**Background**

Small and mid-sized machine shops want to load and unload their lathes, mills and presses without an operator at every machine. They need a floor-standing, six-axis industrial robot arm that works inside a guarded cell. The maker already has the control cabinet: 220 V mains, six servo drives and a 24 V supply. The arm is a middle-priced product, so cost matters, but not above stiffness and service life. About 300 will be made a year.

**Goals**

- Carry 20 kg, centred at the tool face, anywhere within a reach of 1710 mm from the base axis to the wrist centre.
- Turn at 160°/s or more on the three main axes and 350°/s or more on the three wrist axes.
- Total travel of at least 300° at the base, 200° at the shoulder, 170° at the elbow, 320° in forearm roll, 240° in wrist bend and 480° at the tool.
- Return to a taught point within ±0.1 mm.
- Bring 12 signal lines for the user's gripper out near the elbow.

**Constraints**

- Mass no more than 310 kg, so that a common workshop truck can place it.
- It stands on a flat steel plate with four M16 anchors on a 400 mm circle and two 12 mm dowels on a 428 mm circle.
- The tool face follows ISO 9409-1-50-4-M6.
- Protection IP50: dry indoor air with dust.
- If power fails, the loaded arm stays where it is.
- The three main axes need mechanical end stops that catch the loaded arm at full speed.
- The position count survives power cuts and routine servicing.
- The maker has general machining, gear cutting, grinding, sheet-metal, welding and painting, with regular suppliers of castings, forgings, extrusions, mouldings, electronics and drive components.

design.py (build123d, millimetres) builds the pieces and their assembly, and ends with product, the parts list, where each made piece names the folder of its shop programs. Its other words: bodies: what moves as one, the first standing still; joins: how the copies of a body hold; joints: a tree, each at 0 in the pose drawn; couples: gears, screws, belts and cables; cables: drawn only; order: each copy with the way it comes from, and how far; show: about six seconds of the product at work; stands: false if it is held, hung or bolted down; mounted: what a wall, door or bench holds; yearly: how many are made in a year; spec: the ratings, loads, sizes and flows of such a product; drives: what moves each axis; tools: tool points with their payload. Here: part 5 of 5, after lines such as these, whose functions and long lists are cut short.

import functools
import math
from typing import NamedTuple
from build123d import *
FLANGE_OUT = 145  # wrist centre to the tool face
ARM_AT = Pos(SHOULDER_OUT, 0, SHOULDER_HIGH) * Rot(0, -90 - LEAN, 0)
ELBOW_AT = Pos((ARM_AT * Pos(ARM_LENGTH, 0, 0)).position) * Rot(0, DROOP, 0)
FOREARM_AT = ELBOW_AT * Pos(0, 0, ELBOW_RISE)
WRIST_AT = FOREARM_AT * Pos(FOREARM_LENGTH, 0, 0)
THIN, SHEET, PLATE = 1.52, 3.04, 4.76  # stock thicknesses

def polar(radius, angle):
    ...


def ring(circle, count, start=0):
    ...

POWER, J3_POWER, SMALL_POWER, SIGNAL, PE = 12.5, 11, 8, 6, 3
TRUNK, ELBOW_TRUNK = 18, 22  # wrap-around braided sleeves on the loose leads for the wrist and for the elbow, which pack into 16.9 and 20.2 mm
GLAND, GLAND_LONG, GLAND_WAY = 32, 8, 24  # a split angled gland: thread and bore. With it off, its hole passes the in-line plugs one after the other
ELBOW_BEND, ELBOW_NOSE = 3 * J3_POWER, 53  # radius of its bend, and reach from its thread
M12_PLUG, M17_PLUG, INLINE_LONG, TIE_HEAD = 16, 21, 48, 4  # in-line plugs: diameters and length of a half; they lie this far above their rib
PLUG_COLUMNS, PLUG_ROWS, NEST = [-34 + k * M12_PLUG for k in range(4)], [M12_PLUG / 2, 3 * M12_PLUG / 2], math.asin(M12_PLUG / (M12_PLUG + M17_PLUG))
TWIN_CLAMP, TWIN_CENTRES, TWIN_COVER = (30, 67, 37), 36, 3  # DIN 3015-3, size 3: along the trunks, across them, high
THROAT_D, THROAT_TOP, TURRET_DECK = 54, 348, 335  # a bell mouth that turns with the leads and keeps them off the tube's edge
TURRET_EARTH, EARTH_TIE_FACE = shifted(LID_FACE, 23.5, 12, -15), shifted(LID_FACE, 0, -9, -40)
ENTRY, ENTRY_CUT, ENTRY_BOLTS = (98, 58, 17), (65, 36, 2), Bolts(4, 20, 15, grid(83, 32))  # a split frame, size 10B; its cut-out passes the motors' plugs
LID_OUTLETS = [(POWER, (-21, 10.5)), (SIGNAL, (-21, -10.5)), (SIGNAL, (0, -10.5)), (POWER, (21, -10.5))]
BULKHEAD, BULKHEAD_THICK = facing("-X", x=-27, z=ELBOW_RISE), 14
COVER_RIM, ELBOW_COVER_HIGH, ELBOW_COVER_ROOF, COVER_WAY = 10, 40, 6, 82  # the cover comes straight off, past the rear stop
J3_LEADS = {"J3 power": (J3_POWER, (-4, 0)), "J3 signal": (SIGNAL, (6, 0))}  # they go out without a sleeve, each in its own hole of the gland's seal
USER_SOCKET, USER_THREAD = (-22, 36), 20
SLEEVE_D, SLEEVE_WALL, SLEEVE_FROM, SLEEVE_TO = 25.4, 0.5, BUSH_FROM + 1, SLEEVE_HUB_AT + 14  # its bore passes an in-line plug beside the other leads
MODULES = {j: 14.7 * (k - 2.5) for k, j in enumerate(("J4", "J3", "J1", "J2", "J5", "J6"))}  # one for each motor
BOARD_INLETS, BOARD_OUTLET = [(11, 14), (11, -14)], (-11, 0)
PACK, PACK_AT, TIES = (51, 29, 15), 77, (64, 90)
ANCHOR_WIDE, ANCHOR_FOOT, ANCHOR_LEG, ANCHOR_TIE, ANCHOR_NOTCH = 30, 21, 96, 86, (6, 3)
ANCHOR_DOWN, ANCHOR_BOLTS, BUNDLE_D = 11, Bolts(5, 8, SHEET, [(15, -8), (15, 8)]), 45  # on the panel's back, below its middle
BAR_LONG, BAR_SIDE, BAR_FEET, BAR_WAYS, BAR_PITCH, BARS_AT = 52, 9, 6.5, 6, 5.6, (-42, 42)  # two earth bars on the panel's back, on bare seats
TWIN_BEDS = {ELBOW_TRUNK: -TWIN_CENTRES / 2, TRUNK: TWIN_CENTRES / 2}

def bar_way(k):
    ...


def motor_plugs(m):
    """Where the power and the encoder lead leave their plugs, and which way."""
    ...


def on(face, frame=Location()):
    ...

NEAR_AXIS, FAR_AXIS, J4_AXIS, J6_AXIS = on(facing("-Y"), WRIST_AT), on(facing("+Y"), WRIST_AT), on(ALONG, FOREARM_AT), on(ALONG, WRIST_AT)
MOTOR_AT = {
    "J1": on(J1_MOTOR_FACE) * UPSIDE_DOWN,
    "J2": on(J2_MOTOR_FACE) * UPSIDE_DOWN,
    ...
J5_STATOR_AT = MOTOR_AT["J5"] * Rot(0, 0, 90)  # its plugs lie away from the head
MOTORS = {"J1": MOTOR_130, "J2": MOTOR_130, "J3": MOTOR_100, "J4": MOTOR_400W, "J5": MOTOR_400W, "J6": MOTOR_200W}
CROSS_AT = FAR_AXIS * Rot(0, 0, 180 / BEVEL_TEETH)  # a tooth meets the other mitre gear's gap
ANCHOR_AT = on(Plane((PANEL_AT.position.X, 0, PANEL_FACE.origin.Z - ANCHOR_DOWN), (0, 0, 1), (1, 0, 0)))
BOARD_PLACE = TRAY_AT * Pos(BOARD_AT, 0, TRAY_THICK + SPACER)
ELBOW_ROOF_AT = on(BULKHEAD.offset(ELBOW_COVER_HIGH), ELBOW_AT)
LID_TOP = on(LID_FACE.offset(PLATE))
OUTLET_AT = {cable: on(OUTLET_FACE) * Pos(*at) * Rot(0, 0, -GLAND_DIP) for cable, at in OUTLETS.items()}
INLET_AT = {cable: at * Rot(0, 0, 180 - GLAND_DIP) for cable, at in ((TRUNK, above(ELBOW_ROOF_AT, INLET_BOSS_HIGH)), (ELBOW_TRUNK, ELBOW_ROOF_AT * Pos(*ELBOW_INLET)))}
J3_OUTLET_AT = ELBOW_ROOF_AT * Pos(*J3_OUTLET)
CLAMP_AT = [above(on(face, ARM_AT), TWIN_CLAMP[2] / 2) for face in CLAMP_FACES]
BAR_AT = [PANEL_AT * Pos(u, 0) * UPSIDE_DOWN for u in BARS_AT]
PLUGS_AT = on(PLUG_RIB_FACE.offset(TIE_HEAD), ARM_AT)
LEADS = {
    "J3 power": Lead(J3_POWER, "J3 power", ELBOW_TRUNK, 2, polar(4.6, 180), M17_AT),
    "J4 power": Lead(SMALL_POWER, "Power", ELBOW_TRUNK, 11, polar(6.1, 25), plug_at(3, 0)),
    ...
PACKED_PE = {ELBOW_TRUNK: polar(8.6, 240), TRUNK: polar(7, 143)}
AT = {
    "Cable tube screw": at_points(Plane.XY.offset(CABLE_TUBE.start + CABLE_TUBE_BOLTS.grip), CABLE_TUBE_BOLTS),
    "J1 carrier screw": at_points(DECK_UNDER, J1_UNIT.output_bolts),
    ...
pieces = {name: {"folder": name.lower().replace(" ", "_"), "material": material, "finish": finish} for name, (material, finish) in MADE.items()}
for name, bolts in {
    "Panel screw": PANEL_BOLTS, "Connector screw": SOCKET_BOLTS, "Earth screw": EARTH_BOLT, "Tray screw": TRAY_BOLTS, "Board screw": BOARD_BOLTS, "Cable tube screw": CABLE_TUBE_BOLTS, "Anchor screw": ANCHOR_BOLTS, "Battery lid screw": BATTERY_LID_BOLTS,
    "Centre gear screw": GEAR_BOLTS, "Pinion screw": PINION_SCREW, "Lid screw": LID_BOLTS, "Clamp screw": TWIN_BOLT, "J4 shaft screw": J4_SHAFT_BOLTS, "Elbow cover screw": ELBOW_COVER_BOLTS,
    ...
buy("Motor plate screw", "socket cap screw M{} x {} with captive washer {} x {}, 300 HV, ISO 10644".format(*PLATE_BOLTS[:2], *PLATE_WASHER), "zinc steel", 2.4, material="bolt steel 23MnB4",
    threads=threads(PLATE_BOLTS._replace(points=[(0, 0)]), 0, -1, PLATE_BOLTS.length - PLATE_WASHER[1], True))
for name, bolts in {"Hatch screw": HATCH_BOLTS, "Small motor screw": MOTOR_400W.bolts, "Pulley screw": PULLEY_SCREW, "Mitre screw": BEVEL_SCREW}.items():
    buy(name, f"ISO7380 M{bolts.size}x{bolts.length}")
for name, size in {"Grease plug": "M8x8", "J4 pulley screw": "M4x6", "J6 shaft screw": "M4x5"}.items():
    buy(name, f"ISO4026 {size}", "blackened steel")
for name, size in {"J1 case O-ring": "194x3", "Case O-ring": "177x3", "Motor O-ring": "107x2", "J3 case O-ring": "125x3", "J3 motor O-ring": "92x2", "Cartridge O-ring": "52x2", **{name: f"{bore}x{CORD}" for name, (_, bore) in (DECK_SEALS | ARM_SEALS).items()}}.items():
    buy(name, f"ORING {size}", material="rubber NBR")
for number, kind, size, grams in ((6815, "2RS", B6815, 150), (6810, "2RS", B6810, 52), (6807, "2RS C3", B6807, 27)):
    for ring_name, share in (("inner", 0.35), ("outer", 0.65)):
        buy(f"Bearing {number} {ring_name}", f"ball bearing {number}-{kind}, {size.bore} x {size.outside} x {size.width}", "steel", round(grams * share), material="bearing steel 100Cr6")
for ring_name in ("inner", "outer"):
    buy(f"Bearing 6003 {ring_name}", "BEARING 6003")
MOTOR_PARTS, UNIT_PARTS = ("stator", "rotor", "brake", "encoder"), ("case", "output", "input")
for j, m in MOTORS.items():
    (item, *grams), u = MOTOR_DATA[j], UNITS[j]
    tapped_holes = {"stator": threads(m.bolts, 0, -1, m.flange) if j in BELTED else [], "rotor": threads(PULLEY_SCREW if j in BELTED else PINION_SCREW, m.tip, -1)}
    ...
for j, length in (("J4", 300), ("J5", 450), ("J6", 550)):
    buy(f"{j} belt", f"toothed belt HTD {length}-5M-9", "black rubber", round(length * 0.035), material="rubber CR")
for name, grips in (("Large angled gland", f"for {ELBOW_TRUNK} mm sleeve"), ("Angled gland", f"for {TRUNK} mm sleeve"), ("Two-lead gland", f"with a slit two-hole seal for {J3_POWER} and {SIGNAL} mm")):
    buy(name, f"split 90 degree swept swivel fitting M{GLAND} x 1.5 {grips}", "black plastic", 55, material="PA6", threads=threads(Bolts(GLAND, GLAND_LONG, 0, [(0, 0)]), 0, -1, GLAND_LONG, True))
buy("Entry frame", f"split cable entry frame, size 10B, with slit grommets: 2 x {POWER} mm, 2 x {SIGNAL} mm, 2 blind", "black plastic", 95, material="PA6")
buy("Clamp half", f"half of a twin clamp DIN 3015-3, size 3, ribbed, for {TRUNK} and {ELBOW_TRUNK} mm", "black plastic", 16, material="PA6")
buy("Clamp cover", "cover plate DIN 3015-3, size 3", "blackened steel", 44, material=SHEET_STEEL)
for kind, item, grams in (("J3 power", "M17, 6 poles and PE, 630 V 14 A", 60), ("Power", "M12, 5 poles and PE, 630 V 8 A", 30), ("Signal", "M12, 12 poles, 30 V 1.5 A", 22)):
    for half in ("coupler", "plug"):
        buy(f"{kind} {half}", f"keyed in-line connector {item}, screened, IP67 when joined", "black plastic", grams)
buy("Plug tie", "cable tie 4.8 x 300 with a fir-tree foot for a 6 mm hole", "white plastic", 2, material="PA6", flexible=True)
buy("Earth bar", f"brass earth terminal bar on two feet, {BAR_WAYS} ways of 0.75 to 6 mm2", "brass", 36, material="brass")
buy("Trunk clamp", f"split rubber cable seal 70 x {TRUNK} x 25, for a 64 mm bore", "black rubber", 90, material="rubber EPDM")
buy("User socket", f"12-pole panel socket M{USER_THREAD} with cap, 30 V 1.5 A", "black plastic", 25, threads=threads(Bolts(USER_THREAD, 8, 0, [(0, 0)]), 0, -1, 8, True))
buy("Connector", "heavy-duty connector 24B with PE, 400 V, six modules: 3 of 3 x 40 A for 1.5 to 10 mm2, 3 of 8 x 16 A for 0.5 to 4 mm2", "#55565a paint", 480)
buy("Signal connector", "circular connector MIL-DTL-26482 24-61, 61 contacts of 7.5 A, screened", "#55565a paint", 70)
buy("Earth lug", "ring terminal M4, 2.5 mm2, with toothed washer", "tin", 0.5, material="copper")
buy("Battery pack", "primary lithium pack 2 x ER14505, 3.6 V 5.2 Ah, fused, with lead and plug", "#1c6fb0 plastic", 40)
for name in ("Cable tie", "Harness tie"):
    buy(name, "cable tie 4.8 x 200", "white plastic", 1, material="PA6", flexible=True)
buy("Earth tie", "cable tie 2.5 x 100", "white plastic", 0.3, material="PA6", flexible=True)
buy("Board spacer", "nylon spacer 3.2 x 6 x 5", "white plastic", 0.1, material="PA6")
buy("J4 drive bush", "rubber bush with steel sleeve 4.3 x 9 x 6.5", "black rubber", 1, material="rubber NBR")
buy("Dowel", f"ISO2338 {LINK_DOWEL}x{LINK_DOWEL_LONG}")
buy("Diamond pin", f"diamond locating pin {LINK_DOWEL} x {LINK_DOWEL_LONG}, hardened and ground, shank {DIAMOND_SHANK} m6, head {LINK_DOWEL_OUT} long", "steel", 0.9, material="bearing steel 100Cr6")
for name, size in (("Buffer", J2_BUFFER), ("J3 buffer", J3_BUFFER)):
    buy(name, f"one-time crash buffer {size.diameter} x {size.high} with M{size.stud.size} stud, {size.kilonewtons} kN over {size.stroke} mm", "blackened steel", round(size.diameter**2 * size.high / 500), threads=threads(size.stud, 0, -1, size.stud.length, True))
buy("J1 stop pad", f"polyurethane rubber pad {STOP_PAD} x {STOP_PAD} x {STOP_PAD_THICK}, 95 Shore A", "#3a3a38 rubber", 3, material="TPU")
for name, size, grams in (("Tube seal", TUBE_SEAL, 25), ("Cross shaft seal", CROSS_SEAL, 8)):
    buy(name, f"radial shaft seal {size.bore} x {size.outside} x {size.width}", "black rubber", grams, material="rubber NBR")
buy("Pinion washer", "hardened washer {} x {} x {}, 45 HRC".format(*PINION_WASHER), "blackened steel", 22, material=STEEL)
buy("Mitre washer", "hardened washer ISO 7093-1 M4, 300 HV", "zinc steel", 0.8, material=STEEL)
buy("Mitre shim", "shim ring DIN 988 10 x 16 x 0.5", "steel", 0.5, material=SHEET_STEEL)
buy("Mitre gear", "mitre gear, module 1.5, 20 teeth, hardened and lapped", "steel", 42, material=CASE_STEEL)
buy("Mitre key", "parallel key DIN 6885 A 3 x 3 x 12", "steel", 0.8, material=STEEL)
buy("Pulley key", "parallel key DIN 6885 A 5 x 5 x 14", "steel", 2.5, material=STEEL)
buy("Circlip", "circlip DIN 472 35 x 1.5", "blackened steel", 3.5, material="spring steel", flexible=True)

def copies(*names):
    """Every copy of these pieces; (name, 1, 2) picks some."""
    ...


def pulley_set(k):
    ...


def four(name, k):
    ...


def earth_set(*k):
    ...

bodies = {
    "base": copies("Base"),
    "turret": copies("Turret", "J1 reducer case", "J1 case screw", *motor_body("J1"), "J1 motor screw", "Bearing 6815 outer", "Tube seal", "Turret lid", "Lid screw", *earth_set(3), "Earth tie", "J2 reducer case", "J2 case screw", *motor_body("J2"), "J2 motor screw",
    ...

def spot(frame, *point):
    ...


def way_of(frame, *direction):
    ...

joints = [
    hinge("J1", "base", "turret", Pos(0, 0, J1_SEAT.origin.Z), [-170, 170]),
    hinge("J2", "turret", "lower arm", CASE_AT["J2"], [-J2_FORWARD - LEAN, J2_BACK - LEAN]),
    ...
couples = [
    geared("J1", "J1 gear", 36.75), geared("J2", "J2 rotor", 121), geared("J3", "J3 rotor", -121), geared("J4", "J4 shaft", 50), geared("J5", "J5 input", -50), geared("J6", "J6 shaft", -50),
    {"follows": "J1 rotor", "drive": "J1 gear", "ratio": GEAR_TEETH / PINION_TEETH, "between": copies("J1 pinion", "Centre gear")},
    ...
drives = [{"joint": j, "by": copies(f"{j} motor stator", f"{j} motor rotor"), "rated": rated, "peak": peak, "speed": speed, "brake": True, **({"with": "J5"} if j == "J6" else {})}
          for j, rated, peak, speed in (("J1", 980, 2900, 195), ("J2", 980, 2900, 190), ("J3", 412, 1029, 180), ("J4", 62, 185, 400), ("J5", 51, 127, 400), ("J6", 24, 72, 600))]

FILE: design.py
# The bearings are pressed on their shafts and slide in their bores; only the 6807 is tight on both rings, so it has C3 clearance, and goes in under a flat drift.
joins = [[*copies(a, b), kind] for a, b, kind in (
    ("Bearing 6815 inner", "Centre gear", "press"), ("Tube seal", "Turret", "press"), ("Cross shaft seal", "Bevel cartridge", "press"),
    ("Bearing 6807 outer", "Elbow housing", "press"), ("Bearing 6807 inner", "J4 drive shaft", "press"), ("Cable sleeve", "Sleeve hub", "glue"),
    ("Bearing 6810 inner", "Bevel cartridge", "press"), ("Shaft guard", "Elbow housing", "glue"),
    *[(("Bearing 6003 inner", k), shaft, "press") for k, shaft in ((1, "Cross shaft"), (2, "Cross shaft"), (3, "J6 drive shaft"))],
    *[(("J4 drive bush", k), "J4 drive shaft", "press") for k in (1, 2, 3, 4)],
    ("Diamond pin", "Forearm tube", "press"), ("Dowel", "Forearm tube", "press"),
    *[(("J1 stop pad", k), "J1 stop", "glue") for k in (1, 2)],
    ("Trunk clamp", "Forearm tube", "press"), ("Harness tie", "Harness anchor", "tie"),
    *[(("Plug tie", k), "Lower arm", "press") for k in (1, 2)],
    *[(("Cable tie", k), "Battery tray", "tie") for k in (1, 2)],
    *[(("Battery pack", k), ("Cable tie", k), "tie") for k in (1, 2)],
)]

# ---------------------------------------------------------------- order of assembly
UP, DOWN, NEAR, FAR, REAR, FRONT = [0, 0, 1], [0, 0, -1], [0, -1, 0], [0, 1, 0], [-1, 0, 0], [1, 0, 0]
AHEAD, BEHIND = way_of(ELBOW_AT, 1, 0, 0), way_of(ELBOW_AT, -1, 0, 0)


def first(*names):
    return {"put": copies(*names)}


def put(way, travel, *names):
    return {"put": [c for name in names for c in ([name] if name[0] == "@" else copies(name))], "from": way, "travel": travel}


def wound(how, *names):
    # A belt is not wound: it is slipped over its pulleys with the motor slid in and the flange off, then tensioned
    return {"put": copies(*names), "in_place": how}


def group(name, *steps):
    return {"group": name, "steps": list(steps)}


def motor(j):
    return [f"{j} motor {part}" for part in MOTOR_PARTS]


def unit(j):
    return [f"{j} reducer {part}" for part in UNIT_PARTS]


def rings(number, *k):
    return [(f"Bearing {number} {ring_name}", *(k or [1])) for ring_name in ("inner", "outer")]


def own_axis(name, k):
    return way_of(AT[name][k - 1], 0, 0, 1)


def fit_pulley(k, way):
    return [put(way, 25, part) for part in pulley_set(k)]


def geared_motor(j, k, seal):
    """A large motor goes in with its O-ring and the reducer's input gear."""
    return [group(f"{j} motor", first(*motor(j)), put(NEAR, 100, seal), put(NEAR, 55, f"{j} reducer input"), put(NEAR, 45, ("Draw screw", k))), put(FAR, 130, f"@{j} motor"), put(FAR, 30, f"{j} motor screw")]


def belted_motor(j, k, way):
    """A small motor on its plate, with its pulley, is plugged to its leads outside, on their spare length, and goes in from that side."""
    return [group(f"{j} motor", first(*motor(j)), put(way, 30, ("Motor plate", k)), put(way, 15, four("Small motor screw", k)), *fit_pulley(k, way)), put(way, 150, f"@{j} motor"), put(way, 35, four("Motor plate screw", k))]


def fit_earth(k, travel=25):
    return [put(own_axis("Earth lug", k), travel, part) for part in earth_set(k)]


def fit_key(name, k):
    return put(own_axis(name, k), 10, (name, k))


def fit_mitre(k, way):
    return [put(way, 22, (name, k)) for name in ("Mitre gear", "Mitre washer", "Mitre screw")]


def twin_clamp(k, *path):
    """The trunks are laid between its halves."""
    ways = [way_of(ARM_AT, *move) for move in path]
    return [*[{"put": copies(part), "path": ways} for part in (("Clamp half", 2 * k - 1), ("Clamp half", 2 * k), ("Clamp cover", k))], put(NEAR, 75, ("Clamp screw", k))]


def lay_plug(name):
    """A lead is plugged outside the hatch, on its spare length, and laid on the rib: row by row, from the sides inward."""
    lead = LEADS[name]
    k = [other for other in LEADS if LEADS[other].plug == lead.plug].index(name) + 1
    lift, under_the_rim = PLUG_ROWS[1] + 3 - lead.tied[1], lead.tied[0] - max(-M12_PLUG, min(M12_PLUG, lead.tied[0]))
    moves = [(0, lift, 0), (0, 0, under_the_rim), (0, 60, 0)]
    return [group(f"{name} coupling", first((f"{lead.plug} coupler", k)), put(way_of(ARM_AT, 1, 0, 0), 12, (f"{lead.plug} plug", k))),
            {"put": [f"@{name} coupling"], "path": [way_of(ARM_AT, *move) for move in moves if any(move)]}]


def beside_the_tube(name, along, first_side):
    """Screws between the forearm's flanges come in from above and from below."""
    every, half = copies(name), len(AT[name]) // 2
    return [{"put": some, "path": [way_of(ELBOW_AT, along, 0, 0), way_of(ELBOW_AT, 0, 0, 90 * side)]} for some, side in ((every[:half], first_side), (every[half:], -first_side))]


# The turret lies upside down on the bench while the base is screwed to its reducer, so that a straight driver reaches the carrier screws.
# The harness is made and tested on the bench, in two halves that meet behind the arm's hatch. Each lead is fed through its way, plug first, before the small motors
# go in and the covers close; then the sleeves, glands and clamps are closed round the leads. The gear cases are filled before their plugs go in
order = [
    first("Base"), put(UP, 10, "Carrier O-ring", "Tube O-ring"), put(UP, 20, "Cable tube"), put(UP, 20, "Cable tube screw"),
    group("J1 stop", first("J1 stop"), *[put(own_axis("J1 stop pad", k), 10, ("J1 stop pad", k)) for k in (1, 2)]), put(UP, 20, "@J1 stop"), put(UP, 40, "J1 stop screw"),
    group("J1 reducer", first(*unit("J1")), put(UP, 15, "Centre gear"), put(UP, 30, "Centre gear screw"), put(UP, 15, *rings(6815)), put(UP, 85, "J1 case O-ring")),
    group("turret", first("Turret"), put(DOWN, 160, "Tube seal"), put(DOWN, 150, "@J1 reducer"), put(DOWN, 95, "J1 case screw")),
    put(UP, 170, "@turret"), put(DOWN, 50, "J1 carrier screw"),
    group("J1 motor", first(*motor("J1")), put(DOWN, 65, ("Motor O-ring", 1)), put(DOWN, 55, "J1 pinion"), put(DOWN, 10, "Pinion washer"), put(DOWN, 45, "Pinion screw")),
    put(UP, 200, "@J1 motor"), put(UP, 30, "J1 motor screw"),
    group("J2 reducer", first(*unit("J2")[:2]), put(FAR, 30, "Case O-ring")),
    put(NEAR, 90, "@J2 reducer"), put(NEAR, 45, "J2 case screw"),
    *[put(own_axis("Buffer", k), 18, ("Buffer", k)) for k in (1, 2)],
    group("lower arm", first("Lower arm"), put(FAR, 60, "J2 carrier O-ring"), put(FAR, 60, "J3 carrier O-ring")),
    put(NEAR, 120, "@lower arm"), put(NEAR, 150, "J2 carrier screw"),
    *geared_motor("J2", 1, ("Motor O-ring", 2)),
    group("J3 reducer", first(*unit("J3")[:2]), put(FAR, 45, "J3 case O-ring")),
    group("elbow", first("Elbow housing"), put(NEAR, 100, "@J3 reducer"), put(NEAR, 60, "J3 case screw"), *[put(own_axis("J3 buffer", k), 14, ("J3 buffer", k)) for k in (1, 2)]),
    put(FAR, 60, "@elbow"), put(NEAR, 110, "J3 carrier screw"),
    *geared_motor("J3", 2, "J3 motor O-ring"),
    put(NEAR, 15, ("Grease plug", 1)), put(FAR, 15, ("Grease plug", 2, 3, 4, 5, 6, 7)),
    put(AHEAD, 130, "Shaft guard"), put(AHEAD, 25, "J4 gear housing"),
    group("J4 shaft", first("J4 drive shaft"), put(AHEAD, 12, "J4 drive bush")),
    group("sleeve", first("Sleeve hub"), put(BEHIND, 30, "Cable sleeve")),
    group("J4 reducer", first(*unit("J4")), put(BEHIND, 15, "@J4 shaft"), put(BEHIND, 20, "J4 shaft screw"), put(AHEAD, 260, "@sleeve"), put(AHEAD, 20, "Sleeve hub screw")),
    put(AHEAD, 250, "@J4 reducer"), put(AHEAD, 85, "J4 case screw"),
    put(BEHIND, 55, *rings(6807)), put(BEHIND, 50, "Bearing retainer"), put(BEHIND, 15, "Retainer screw"), put(BEHIND, 50, "J4 pulley"), *[put(own_axis("J4 pulley screw", k), 12, ("J4 pulley screw", k)) for k in (1, 2)],
    *belted_motor("J4", 1, BEHIND), wound("wound", "J4 belt"),
    group("forearm", first("Forearm tube"), put(BEHIND, 20, "Diamond pin"), put(AHEAD, 20, "Dowel")),
    put(AHEAD, 20, "@forearm"), *beside_the_tube("Forearm screw", 24, 1), put(AHEAD, 100, "Trunk clamp"),
    group("J6 reducer", first(*unit("J6")), put(BEHIND, 20, "J6 drive shaft"), put(way_of(J6_AXIS, -1, 0, 0), 10, "J6 shaft screw"), put(BEHIND, 30, *rings(6003, 3)), put(BEHIND, 20, ("Mitre shim", 2)), fit_key("Mitre key", 2), *fit_mitre(2, BEHIND)),
    group("cross shaft", first("Cross shaft"), put(NEAR, 30, *rings(6003, 1)), put(NEAR, 20, ("Mitre shim", 1)), fit_key("Mitre key", 1)),
    group("cartridge", first("Bevel cartridge"), put(NEAR, 15, "Cartridge O-ring"), put(FAR, 60, "@cross shaft"), put(FAR, 45, "Cross shaft seal"), put(FAR, 35, *rings(6003, 2)), put(FAR, 25, "Circlip"),
          {"put": copies("Pulley key"), "path": [way_of(AT["Pulley key"][0], 0, 0, 5), way_of(CROSS_AT, 0, 0, 20)]}, *fit_mitre(1, NEAR)),
    group("wrist", first("Wrist fork"), put(AHEAD, 130, "Wrist head"), put(NEAR, 55, *unit("J5")), put(NEAR, 35, "J5 case screw"), put(FAR, 120, "J5 output screw"),
          put(AHEAD, 100, "@J6 reducer"), put(AHEAD, 22, "J6 case screw"), put(FAR, 75, "@cartridge"), put(FAR, 55, "Cartridge screw"), put(FAR, 40, *rings(6810)), put(FAR, 40, "Bearing cap"), put(FAR, 35, "Cap screw"),
          put(AHEAD, 15, "Tool flange"), put(AHEAD, 28, "Tool flange screw"),
          *fit_pulley(5, NEAR), *fit_pulley(4, FAR), *[put(own_axis("Grease plug", k), 15, ("Grease plug", k)) for k in (8, 9)]),
    put(AHEAD, 20, "@wrist"), *beside_the_tube("Collar screw", -28, -1), *fit_earth(3), wound("tied", "Earth tie"), *fit_earth(4), *fit_earth(5), *fit_earth(6, 80), *fit_earth(7, 80), *fit_earth(8, 80),
    *belted_motor("J5", 2, NEAR), *belted_motor("J6", 3, FAR), wound("wound", "J5 belt"), wound("wound", "J6 belt"),
    *[put(way, 25, f"{j} {part}") for j, way in (("J5", NEAR), ("J6", FAR)) for part in ("gasket", "cover", "cover screw")],
    put(BEHIND, 50, "Elbow gasket"), put(BEHIND, 85, "Elbow cover"), put(BEHIND, 55, "Elbow cover screw"), put(BEHIND, 20, "Sleeve bush"), put(BEHIND, 12, "User socket"),
    put(BEHIND, 12, "Two-lead gland", ("Large angled gland", 2)), put(BEHIND, 12, ("Angled gland", 2)), put(NEAR, 35, ("Large angled gland", 1)), put(NEAR, 35, ("Angled gland", 1)),
    *twin_clamp(1, (0, -65, 0)), *twin_clamp(2, (70, 0, 0), (0, -65, 0)),
    *[step for name in sorted(LEADS, key=lambda name: (LEADS[name].tied[1], -abs(LEADS[name].tied[0]))) for step in lay_plug(name)], wound("tied", "Plug tie"), put(FAR, 10, "Arm hatch"), put(FAR, 12, "Hatch screw"),
    put(FAR, 10, "Turret lid"), put(FAR, 15, "Lid screw"), put(FAR, 10, "Entry frame"), put(FAR, 25, "Entry frame screw"),
    group("tray", first("Battery tray"), put(UP, 10, "Board spacer"), put(UP, 30, "Battery board"), put(UP, 30, "Board screw"), put(UP, 20, ("Battery pack", 1)), put(UP, 20, ("Battery pack", 2)), wound("tied", "Cable tie"),
          put(REAR, 10, "Battery lid"), put(REAR, 10, "Tray screw")),
    group("panel", first("Connector panel"), put(REAR, 22, "Connector", "Signal connector"), put(REAR, 10, "Connector screw", "Signal connector screw"), *fit_earth(2),
          put(FRONT, 10, "Earth bar"), put(FRONT, 25, "Earth bar screw"), put(FRONT, 10, "Harness anchor"), put(FRONT, 100, "Anchor screw"), wound("tied", "Harness tie")),
    *fit_earth(1),
    put(REAR, 10, "Panel gasket"), put(REAR, 110, "@panel"), put(REAR, 15, "Panel screw"),
    put(REAR, 10, "Battery gasket"), put(REAR, 120, "@tray"), put(REAR, 12, "Battery lid screw"),
]

# Supply, all from the cabinet through the two connectors on the base; the stop buttons there cut the drives and the brake rail on two channels.
#   310 V link, six drives, from 220 V mains: J1 and J2 18 A (54 A peak, 2.5 mm2), J3 8.5 A (26 A, 1.5 mm2), J4 and J5 2.8 A, J6 1.6 A (8.5 A, 0.75 mm2); with PE.
#   The mains breaker, each drive's overload trip and the brake rail's fuse are in the cabinet.
#   24 V 5 A brake rail, a relay for each axis: J1 and J2 0.9 A, J3 0.8 A, J4 to J6 0.35 A; a pair in each motor's power lead.
#   5 V 0.15 A from each drive to its encoder, with the RS-485 pair and the winding's thermistor, in the motor's signal lead.
#   3.6 V 0.3 mA from the two fused packs through a diode each and 330 ohms an axis; a plug in the base joins each pair to its encoder's lead.
#   The 24B connector takes the power leads: the phases of J1 to J3 on its three 40 A modules; those of J4 to J6, and two brakes each, on 7 of the 8 contacts of a 16 A one.
#   The round one takes the signal leads: six cores and a screen for each axis and the user's 12 cores, 54 of its 61 contacts.
#   Each of the 24B frame's two PE screws feeds one earth bar. The six motors' PE cores and the wires of base, turret and lower arm have a way each on the bars.
#   Elbow and fork are earthed from the lower arm, every wire under a screw of its own; the panel is earthed by the bars and the 24B housing.
#   The leads lie loose from the anchor to the turret's glands, 0.48 m in which J1 twists them by 355 degrees a metre at most.
#   J1's and J2's leave through the turret's lid. The elbow trunk carries J3's, J4's and the user's, the wrist trunk J5's and J6's; these have plugs behind the arm's hatch.
#   Both trunks are clamped on either side of J2 and of J3, and bend only in the two loops. The leads go round the angled glands without their sleeve.
FRAMES = {"base": Location(), "turret": Location(), "lower arm": ARM_AT, "elbow": ELBOW_AT, "forearm": WRIST_AT}


def via(body, point, direction, frame=None):
    frame = frame or FRAMES[body]
    return [body, spot(frame, *point), way_of(frame, *Vector(direction).normalized())]


def along(body, *rows):
    return [via(body, *row) for row in rows]


def loop(near, far, rows):
    """A free run from one link to the next, given in the nearer one's frame."""
    return [via(near if 2 * k < len(rows) else far, *row, FRAMES[near]) for k, row in enumerate(rows)]


def back(points):
    return [[body, at, [-v for v in way]] for body, at, way in points[::-1]]


def into(body, j, k):
    at, way = motor_plugs(MOTORS[j])[k]
    return via(body, at, -way, J5_STATOR_AT if j == "J5" else MOTOR_AT[j])


def cable(diameter, *points):
    return {"d": diameter, "finish": "#9fb83a plastic" if diameter == PE else "black rubber", "through": list(points)}


def on_lug(body, k, way):
    """A PE wire's end, coming that way across its lug."""
    return via(body, Vector(0, 0, 3.6) - Vector(way) * 5.5, way, AT["Earth lug"][k - 1])


def on_bar(bar, k, side=1):
    """A PE wire's end in an earth bar, coming from above, or from below with side -1."""
    return via("base", (bar_way(k), side * BAR_SIDE / 2, BAR_FEET + BAR_SIDE / 2), (0, -side, 0), BAR_AT[bar])


BUNDLE = ring(14.4, 3, 60) + ring(36, 14, 360 / 28)  # places of the leads in J1: the thick ones in the middle
TIE_AT = (ANCHOR_AT * Pos(SHEET + BUNDLE_D / 2, 0, ANCHOR_TIE)).position
PE_WAYS = {"J4": (0, 3), "J3": (0, 4), "J1": (0, 5), "J2": (1, 1), "J5": (1, 2), "J6": (1, 3)}  # bar and way


def on_insert(u, v=0, behind=0, direction=DOWN):
    return via("base", (u, v, -16 - behind), direction, AT["Connector"][0])


def up_the_tube(k):
    """Through the tie, across the base and up through J1."""
    x, y = BUNDLE[k]
    return [*along("base", (TIE_AT + (0, y, -x), FRONT), ((-60, y, TIE_AT.Z - x), FRONT), ((x, y, TIE_AT.Z + 60), UP)), via("turret", (x, y, THROAT_TOP - 8), UP)]


def from_the_panel(name, k):
    """A power lead starts at its module; a signal lead at the round connector, and goes round the anchor."""
    if "power" in name:
        return [on_insert(MODULES[name[:2]]), *up_the_tube(k)]
    x, y = BUNDLE[k]
    insert = (AT["Signal connector"][0] * Pos(0.7 * y, 0.7 * x, -12)).position
    span = TIE_AT + (0, y, -x) - insert
    return [*along("base", (insert, (1, 0, 0.2)), (insert + span / 2 + (-3, 7, 8 + x / 3), (0.7 * span.X, span.Y, span.Z - x))), *up_the_tube(k)]


def from_the_bar(bar, way, k):
    start = back([on_bar(bar, way)])
    return [*start, via("base", Vector(start[0][1]) + (14, 0, 14), FRONT), *up_the_tube(k)]


def round_the_gland(body, gland, packed, wall):
    """From behind the wall to a lead's place in the sleeve."""
    u, v = packed
    bend = [((ELBOW_BEND - polar(ELBOW_BEND - u, a)[0], v, polar(ELBOW_BEND - u, a)[1]), (polar(1, a)[1], 0, polar(1, a)[0])) for a in (0, 45, 90)]
    return [via(body, *row, gland) for row in (((u, v, -wall), UP), *bend)]


def at_the_nose(body, gland):
    return [via(body, (out, 0, ELBOW_BEND), FRONT, gland) for out in (ELBOW_BEND, ELBOW_NOSE)]


def through_the_lid(k):
    return [via("turret", (*LID_OUTLETS[k][1], z), UP, LID_TOP) for z in (-PLATE, ENTRY[2])]


def in_the_tie(u):
    return [via("turret", (u, 0, out), UP, on(EARTH_TIE_FACE)) for out in (-2, 4)]


def in_the_clamp(k, trunk):
    return [via("lower arm", (end * TWIN_CLAMP[0] / 2, TWIN_BEDS[trunk], 0), FRONT, CLAMP_AT[k]) for end in (-1, 1)]


def sleeve_end(k, trunk, packed=(0, 0)):
    """Where a trunk's sleeve ends below the plugs, and begins again above them."""
    x, y = ((235, -162), (505, -147))[k]
    return via("lower arm", (x, y + packed[0], TWIN_BEDS[trunk] - packed[1]), FRONT)


def at_the_plug(lead, end):
    return via("lower arm", (end * INLINE_LONG, lead.tied[0], lead.tied[1]), FRONT, PLUGS_AT)


def into_the_elbow(packed, wall=ELBOW_COVER_HIGH + BULKHEAD_THICK):
    return back(round_the_gland("elbow", INLET_AT[ELBOW_TRUNK], packed, wall))


def into_the_fork(packed):
    return via("forearm", (-310, *packed), FRONT)


SHOULDER_LOOPS = {  # 470 and 445 mm from the gland's nose to the clamp
    ELBOW_TRUNK: [((125, -124, 387), (0.55, -0.55, -0.4)), ((194, -225, 380), (0.6, -0.65, 0.5)), ((246, -242, 452), (0.35, 0.3, 0.85)), ((245, -193, 520), (-0.4, 0.65, 0.65))],
    TRUNK: [((70, -99, 375), (1, -0.05, -0.15)), ((180, -181, 349), (0.65, -0.75, 0.25)), ((234, -217, 453), (-0.05, 0.3, 0.9)), ((206, -178, 515), (-0.6, 0.5, 0.7))],
}
ELBOW_LOOPS = {  # 535 and 495 mm from the clamp to the gland's nose
    ELBOW_TRUNK: [((664, -199, -39), (0.45, -0.8, -0.4)), ((715, -258, -87), (0.8, -0.3, -0.55)), ((801, -243, -113), (0.8, 0.55, 0.05)), ((844, -121, -56), (-0.15, 0.9, 0.4))],
    TRUNK: [((660, -201, -12), (0.4, -0.65, -0.4)), ((697, -245, -46), (0.65, -0.45, -0.5)), ((793, -235, -78), (0.75, 0.6, 0.1)), ((820, -123, -20), (-0.2, 1, 0.45))],
}
BENDS = {  # places and directions on the leads' free runs inside the robot
    "J1 power": [((0, 4, 369), (0.4, 0.4, 0.9)), ((20, 42, 393), (0.3, 1.1, 0))],
    "J2 power": [((32, 21, 393), (0.5, 0.6, 0.5))],
    "J3 power": [((11, 26, 180), (0.7, 0.3, -0.5)), ((29, 30, 149), (0.1, -0.1, -1.1)), ((16, 19, 114), (-0.7, -0.3, -0.6))],
    "J3 signal": [((17, 27, 138), (-0.1, 0, -0.9))],
    "J4 power": [((46, 79, 190), (-0.4, 0.8, -0.1))],
    "J4 signal": [((45, 5, 182), (0.8, 0.6, -0.2)), ((53, 29, 176), (-0.3, 1, -0.2))],
    "user": [((-35, -1, 194), (0.4, -0.8, -0.2)), ((-33, -30, 155), (0.1, -0.1, -1.1)), ((-34, -28, 129), (-0.3, 0.3, -1.1))],
    "J5 power": [((-240, 22, -28), (0.8, -0.5, -0.5)), ((-192, 8, -35), (0.7, -0.3, 0.2))],
    "J5 signal": [((-247, 5, 27), (1, 0.1, 0.4)), ((-187, 3, 36), (0.9, -0.4, -0.1))],
    "J6 power": [((-241, -31, 22), (1, -0.4, 0.2)), ((-209, -41, 26), (0.8, 0, 0.1)), ((-178, -18, 25), (0.3, 1, -0.2))],
    "J6 signal": [((-280, -5, 2), (0.9, -0.2, 0.4))],
    "battery": [((-152, -44, 96), (1.1, -0.4, 0)), ((-107, -53, 98), (0.9, 0.4, 0.3)), ((-97, -39, 106), (0, 0.8, 0.4))],
    "turret PE": [((39, 79, 400), (0.1, 1, -0.9))],
    "elbow PE": [((-36, -22, 186), (0.1, -1, -0.5))],
    "fork PE": [((-249, 7, 21), (0.6, 0.5, 0.8)), ((-193, 28, 34), (0.9, 0.5, 0.1)), ((-173, 41, 30), (0.6, 0.7, -0.3)), ((-155, 62, 29), (0.7, 0.6, 0.2))],
}
TO_THE_MOTOR = {  # and outside it
    "J1 power": [((-26, 173, 405), (-1.3, 0.2, 0.6))],
    "J1 signal": [((-70, 190, 480), (-1, 0, 0.6))],
    "J2 power": [((71, 154, 411), (0.7, 0.7, 0.2)), ((109, 166, 426), (0.9, -0.2, 0.5))],
    "J2 signal": [((100, 205, 415), (1, 0.3, 0.3))],
    "J3 power": [((-84, 116, 67), (0.4, 0.2, -0.9))],
    "J3 signal": [((-75, 125, 77), (0.4, 0.9, -0.6))],
}
cables = [
    # the trunks: over J2, over J3, and through J4
    *[cable(trunk, *at_the_nose("turret", OUTLET_AT[trunk]), *loop("turret", "lower arm", rows), *in_the_clamp(0, trunk), sleeve_end(0, trunk)) for trunk, rows in SHOULDER_LOOPS.items()],
    *[cable(trunk, sleeve_end(1, trunk), *in_the_clamp(1, trunk), *loop("lower arm", "elbow", rows), *back(at_the_nose("elbow", INLET_AT[trunk]))) for trunk, rows in ELBOW_LOOPS.items()],
    cable(TRUNK, via("elbow", (0, 0, -GLAND_LONG), DOWN, INLET_AT[TRUNK]), via("forearm", (SLEEVE_TO, 0, 0), FRONT, FOREARM_AT), into_the_fork((0, 0))),
    # base to turret: J1 and J2
    *[cable(LID_OUTLETS[hole][0], *from_the_panel(name, k), *along("turret", *BENDS.get(name, [])), *tie, *through_the_lid(hole), *along("turret", *TO_THE_MOTOR[name]), into("turret", name[:2], "signal" in name))
      for name, k, hole, tie in (("J1 power", 1, 0, []), ("J1 signal", 5, 1, []), ("J2 signal", 4, 2, in_the_tie(-1.5)), ("J2 power", 0, 3, []))],
    # base to the trunks, and from their sleeves to the plugs and on
    *[cable(lead.size, *from_the_panel(name, lead.bundle), *round_the_gland("turret", OUTLET_AT[lead.trunk], lead.packed, 3)) for name, lead in LEADS.items()],
    *[cable(lead.size, sleeve_end(0, lead.trunk, lead.packed), at_the_plug(lead, -1)) for lead in LEADS.values()],
    *[cable(lead.size, at_the_plug(lead, 1), sleeve_end(1, lead.trunk, lead.packed)) for lead in LEADS.values()],
    # in the elbow: J3's leads turn between the shaft guard and the J4 motor, and the user's stays under the cover
    *[cable(size, *into_the_elbow(LEADS[name].packed), *along("elbow", *BENDS[name]), *round_the_gland("elbow", J3_OUTLET_AT, place, ELBOW_COVER_HIGH + BULKHEAD_THICK),
            via("elbow", (ELBOW_NOSE, place[1], ELBOW_BEND - place[0]), FRONT, J3_OUTLET_AT), *along("elbow", *TO_THE_MOTOR[name]), into("elbow", "J3", "signal" in name)) for name, (size, place) in J3_LEADS.items()],
    *[cable(LEADS[name].size, *into_the_elbow(LEADS[name].packed), *along("elbow", *BENDS[name]), into("elbow", "J4", "signal" in name)) for name in ("J4 power", "J4 signal")],
    cable(SIGNAL, *into_the_elbow(LEADS["user"].packed, GLAND_LONG), *along("elbow", *BENDS["user"]), via("elbow", (*USER_SOCKET, -8), UP, ELBOW_ROOF_AT)),
    # the wrist's leads round their gland, and over the motors in the fork
    *[cable(lead.size, *round_the_gland("elbow", INLET_AT[TRUNK], lead.packed, GLAND_LONG)) for lead in LEADS.values() if lead.trunk == TRUNK],
    *[cable(lead.size, into_the_fork(lead.packed[::-1]), *along("forearm", *BENDS[name]), into("forearm", name[:2], "signal" in name)) for name, lead in LEADS.items() if lead.trunk == TRUNK],
    # the batteries, with slack to draw the tray out
    *[cable(3.2, via("base", (-PACK[0] / 2, 0, 12), REAR, pack), via("base", (*inlet, 9), DOWN, BOARD_PLACE)) for pack, inlet in zip(AT["Battery pack"], BOARD_INLETS)],
    cable(4, via("base", (*BOARD_OUTLET, 9), UP, BOARD_PLACE), *along("base", *BENDS["battery"], (TIE_AT + (0, -BUNDLE_D / 2, 0), REAR))),
    # PE: from the connector's frame and from each power lead to the bars, and from there to the castings
    *[cable(PE, on_insert(side * 49, -13), on_insert(side * 51, 0, 12.5, FAR), on_bar(bar, way)) for side, bar, way in ((-1, 0, 0), (1, 1, 5))],
    *[cable(PE, on_insert(MODULES[j], 0.5, 18, (0, 1, 1)), on_bar(*way)) for j, way in PE_WAYS.items()],
    cable(PE, *back([on_bar(1, 0, -1)]), on_lug("base", 1, FAR)),
    cable(PE, *from_the_bar(1, 4, 6), *in_the_tie(3), *along("turret", *BENDS["turret PE"]), on_lug("turret", 3, FRONT)),
    cable(PE, *from_the_bar(0, 1, 12), *round_the_gland("turret", OUTLET_AT[ELBOW_TRUNK], PACKED_PE[ELBOW_TRUNK], 3)),
    cable(PE, sleeve_end(0, ELBOW_TRUNK, PACKED_PE[ELBOW_TRUNK]), on_lug("lower arm", 6, FRONT)),
    *[cable(PE, *back([on_lug("lower arm", k, way)]), sleeve_end(1, trunk, PACKED_PE[trunk])) for k, way, trunk in ((7, (-0.6, -0.8, 0), ELBOW_TRUNK), (8, (-0.8, 0.6, 0), TRUNK))],
    cable(PE, *into_the_elbow(PACKED_PE[ELBOW_TRUNK], GLAND_LONG), *along("elbow", *BENDS["elbow PE"]), on_lug("elbow", 4, FAR)),
    cable(PE, *round_the_gland("elbow", INLET_AT[TRUNK], PACKED_PE[TRUNK], GLAND_LONG)),
    cable(PE, into_the_fork(PACKED_PE[TRUNK][::-1]), *along("forearm", *BENDS["fork PE"]), on_lug("forearm", 5, (0.6, -0.8, 0))),
]

product = {
    "name": "Six-axis 20 kg robot arm",
    "yearly": 300,
    "pieces": pieces,
    "bodies": bodies,
    "joins": joins,
    "joints": joints,
    "couples": couples,
    "drives": drives,
    "tools": [{"on": "Tool flange-1", "at": spot(WRIST_AT, FLANGE_OUT, 0, 0), "payload_kg": 20}],
    "cables": cables,
    "order": order,
    "show": [
        {"move": {"J1": -35, "J2": -70, "J3": 25, "J5": -35}, "seconds": 1.3},
        {"move": {"J2": -15, "J3": 20, "J5": -80, "J6": 90}, "seconds": 1},
        {"move": {"J1": 140, "J4": 90, "J5": 60, "J6": -200}, "seconds": 1.6},
        {"move": {"J2": -65, "J3": 15, "J4": 0, "J5": -30, "J6": -90}, "seconds": 1.1},
        {"move": {"J1": 0, "J2": 0, "J3": 0, "J5": 0, "J6": 0}, "seconds": 1.5},
    ],
    "stands": False,  # it is anchored to a flat plate, which also closes the base from below
    "mounted": ["Base-1"],
    "spec": {"grams": 280000, "volts": 220, "ip": 50, "mates": [["Tool flange-1", "PCD 50"], ["Base-1", "PCD 400"]],
             "loads": [{"on": "Tool flange-1", "newtons": 200, "way": DOWN, "at": spot(WRIST_AT, FLANGE_OUT, 0, 0)}]},
}
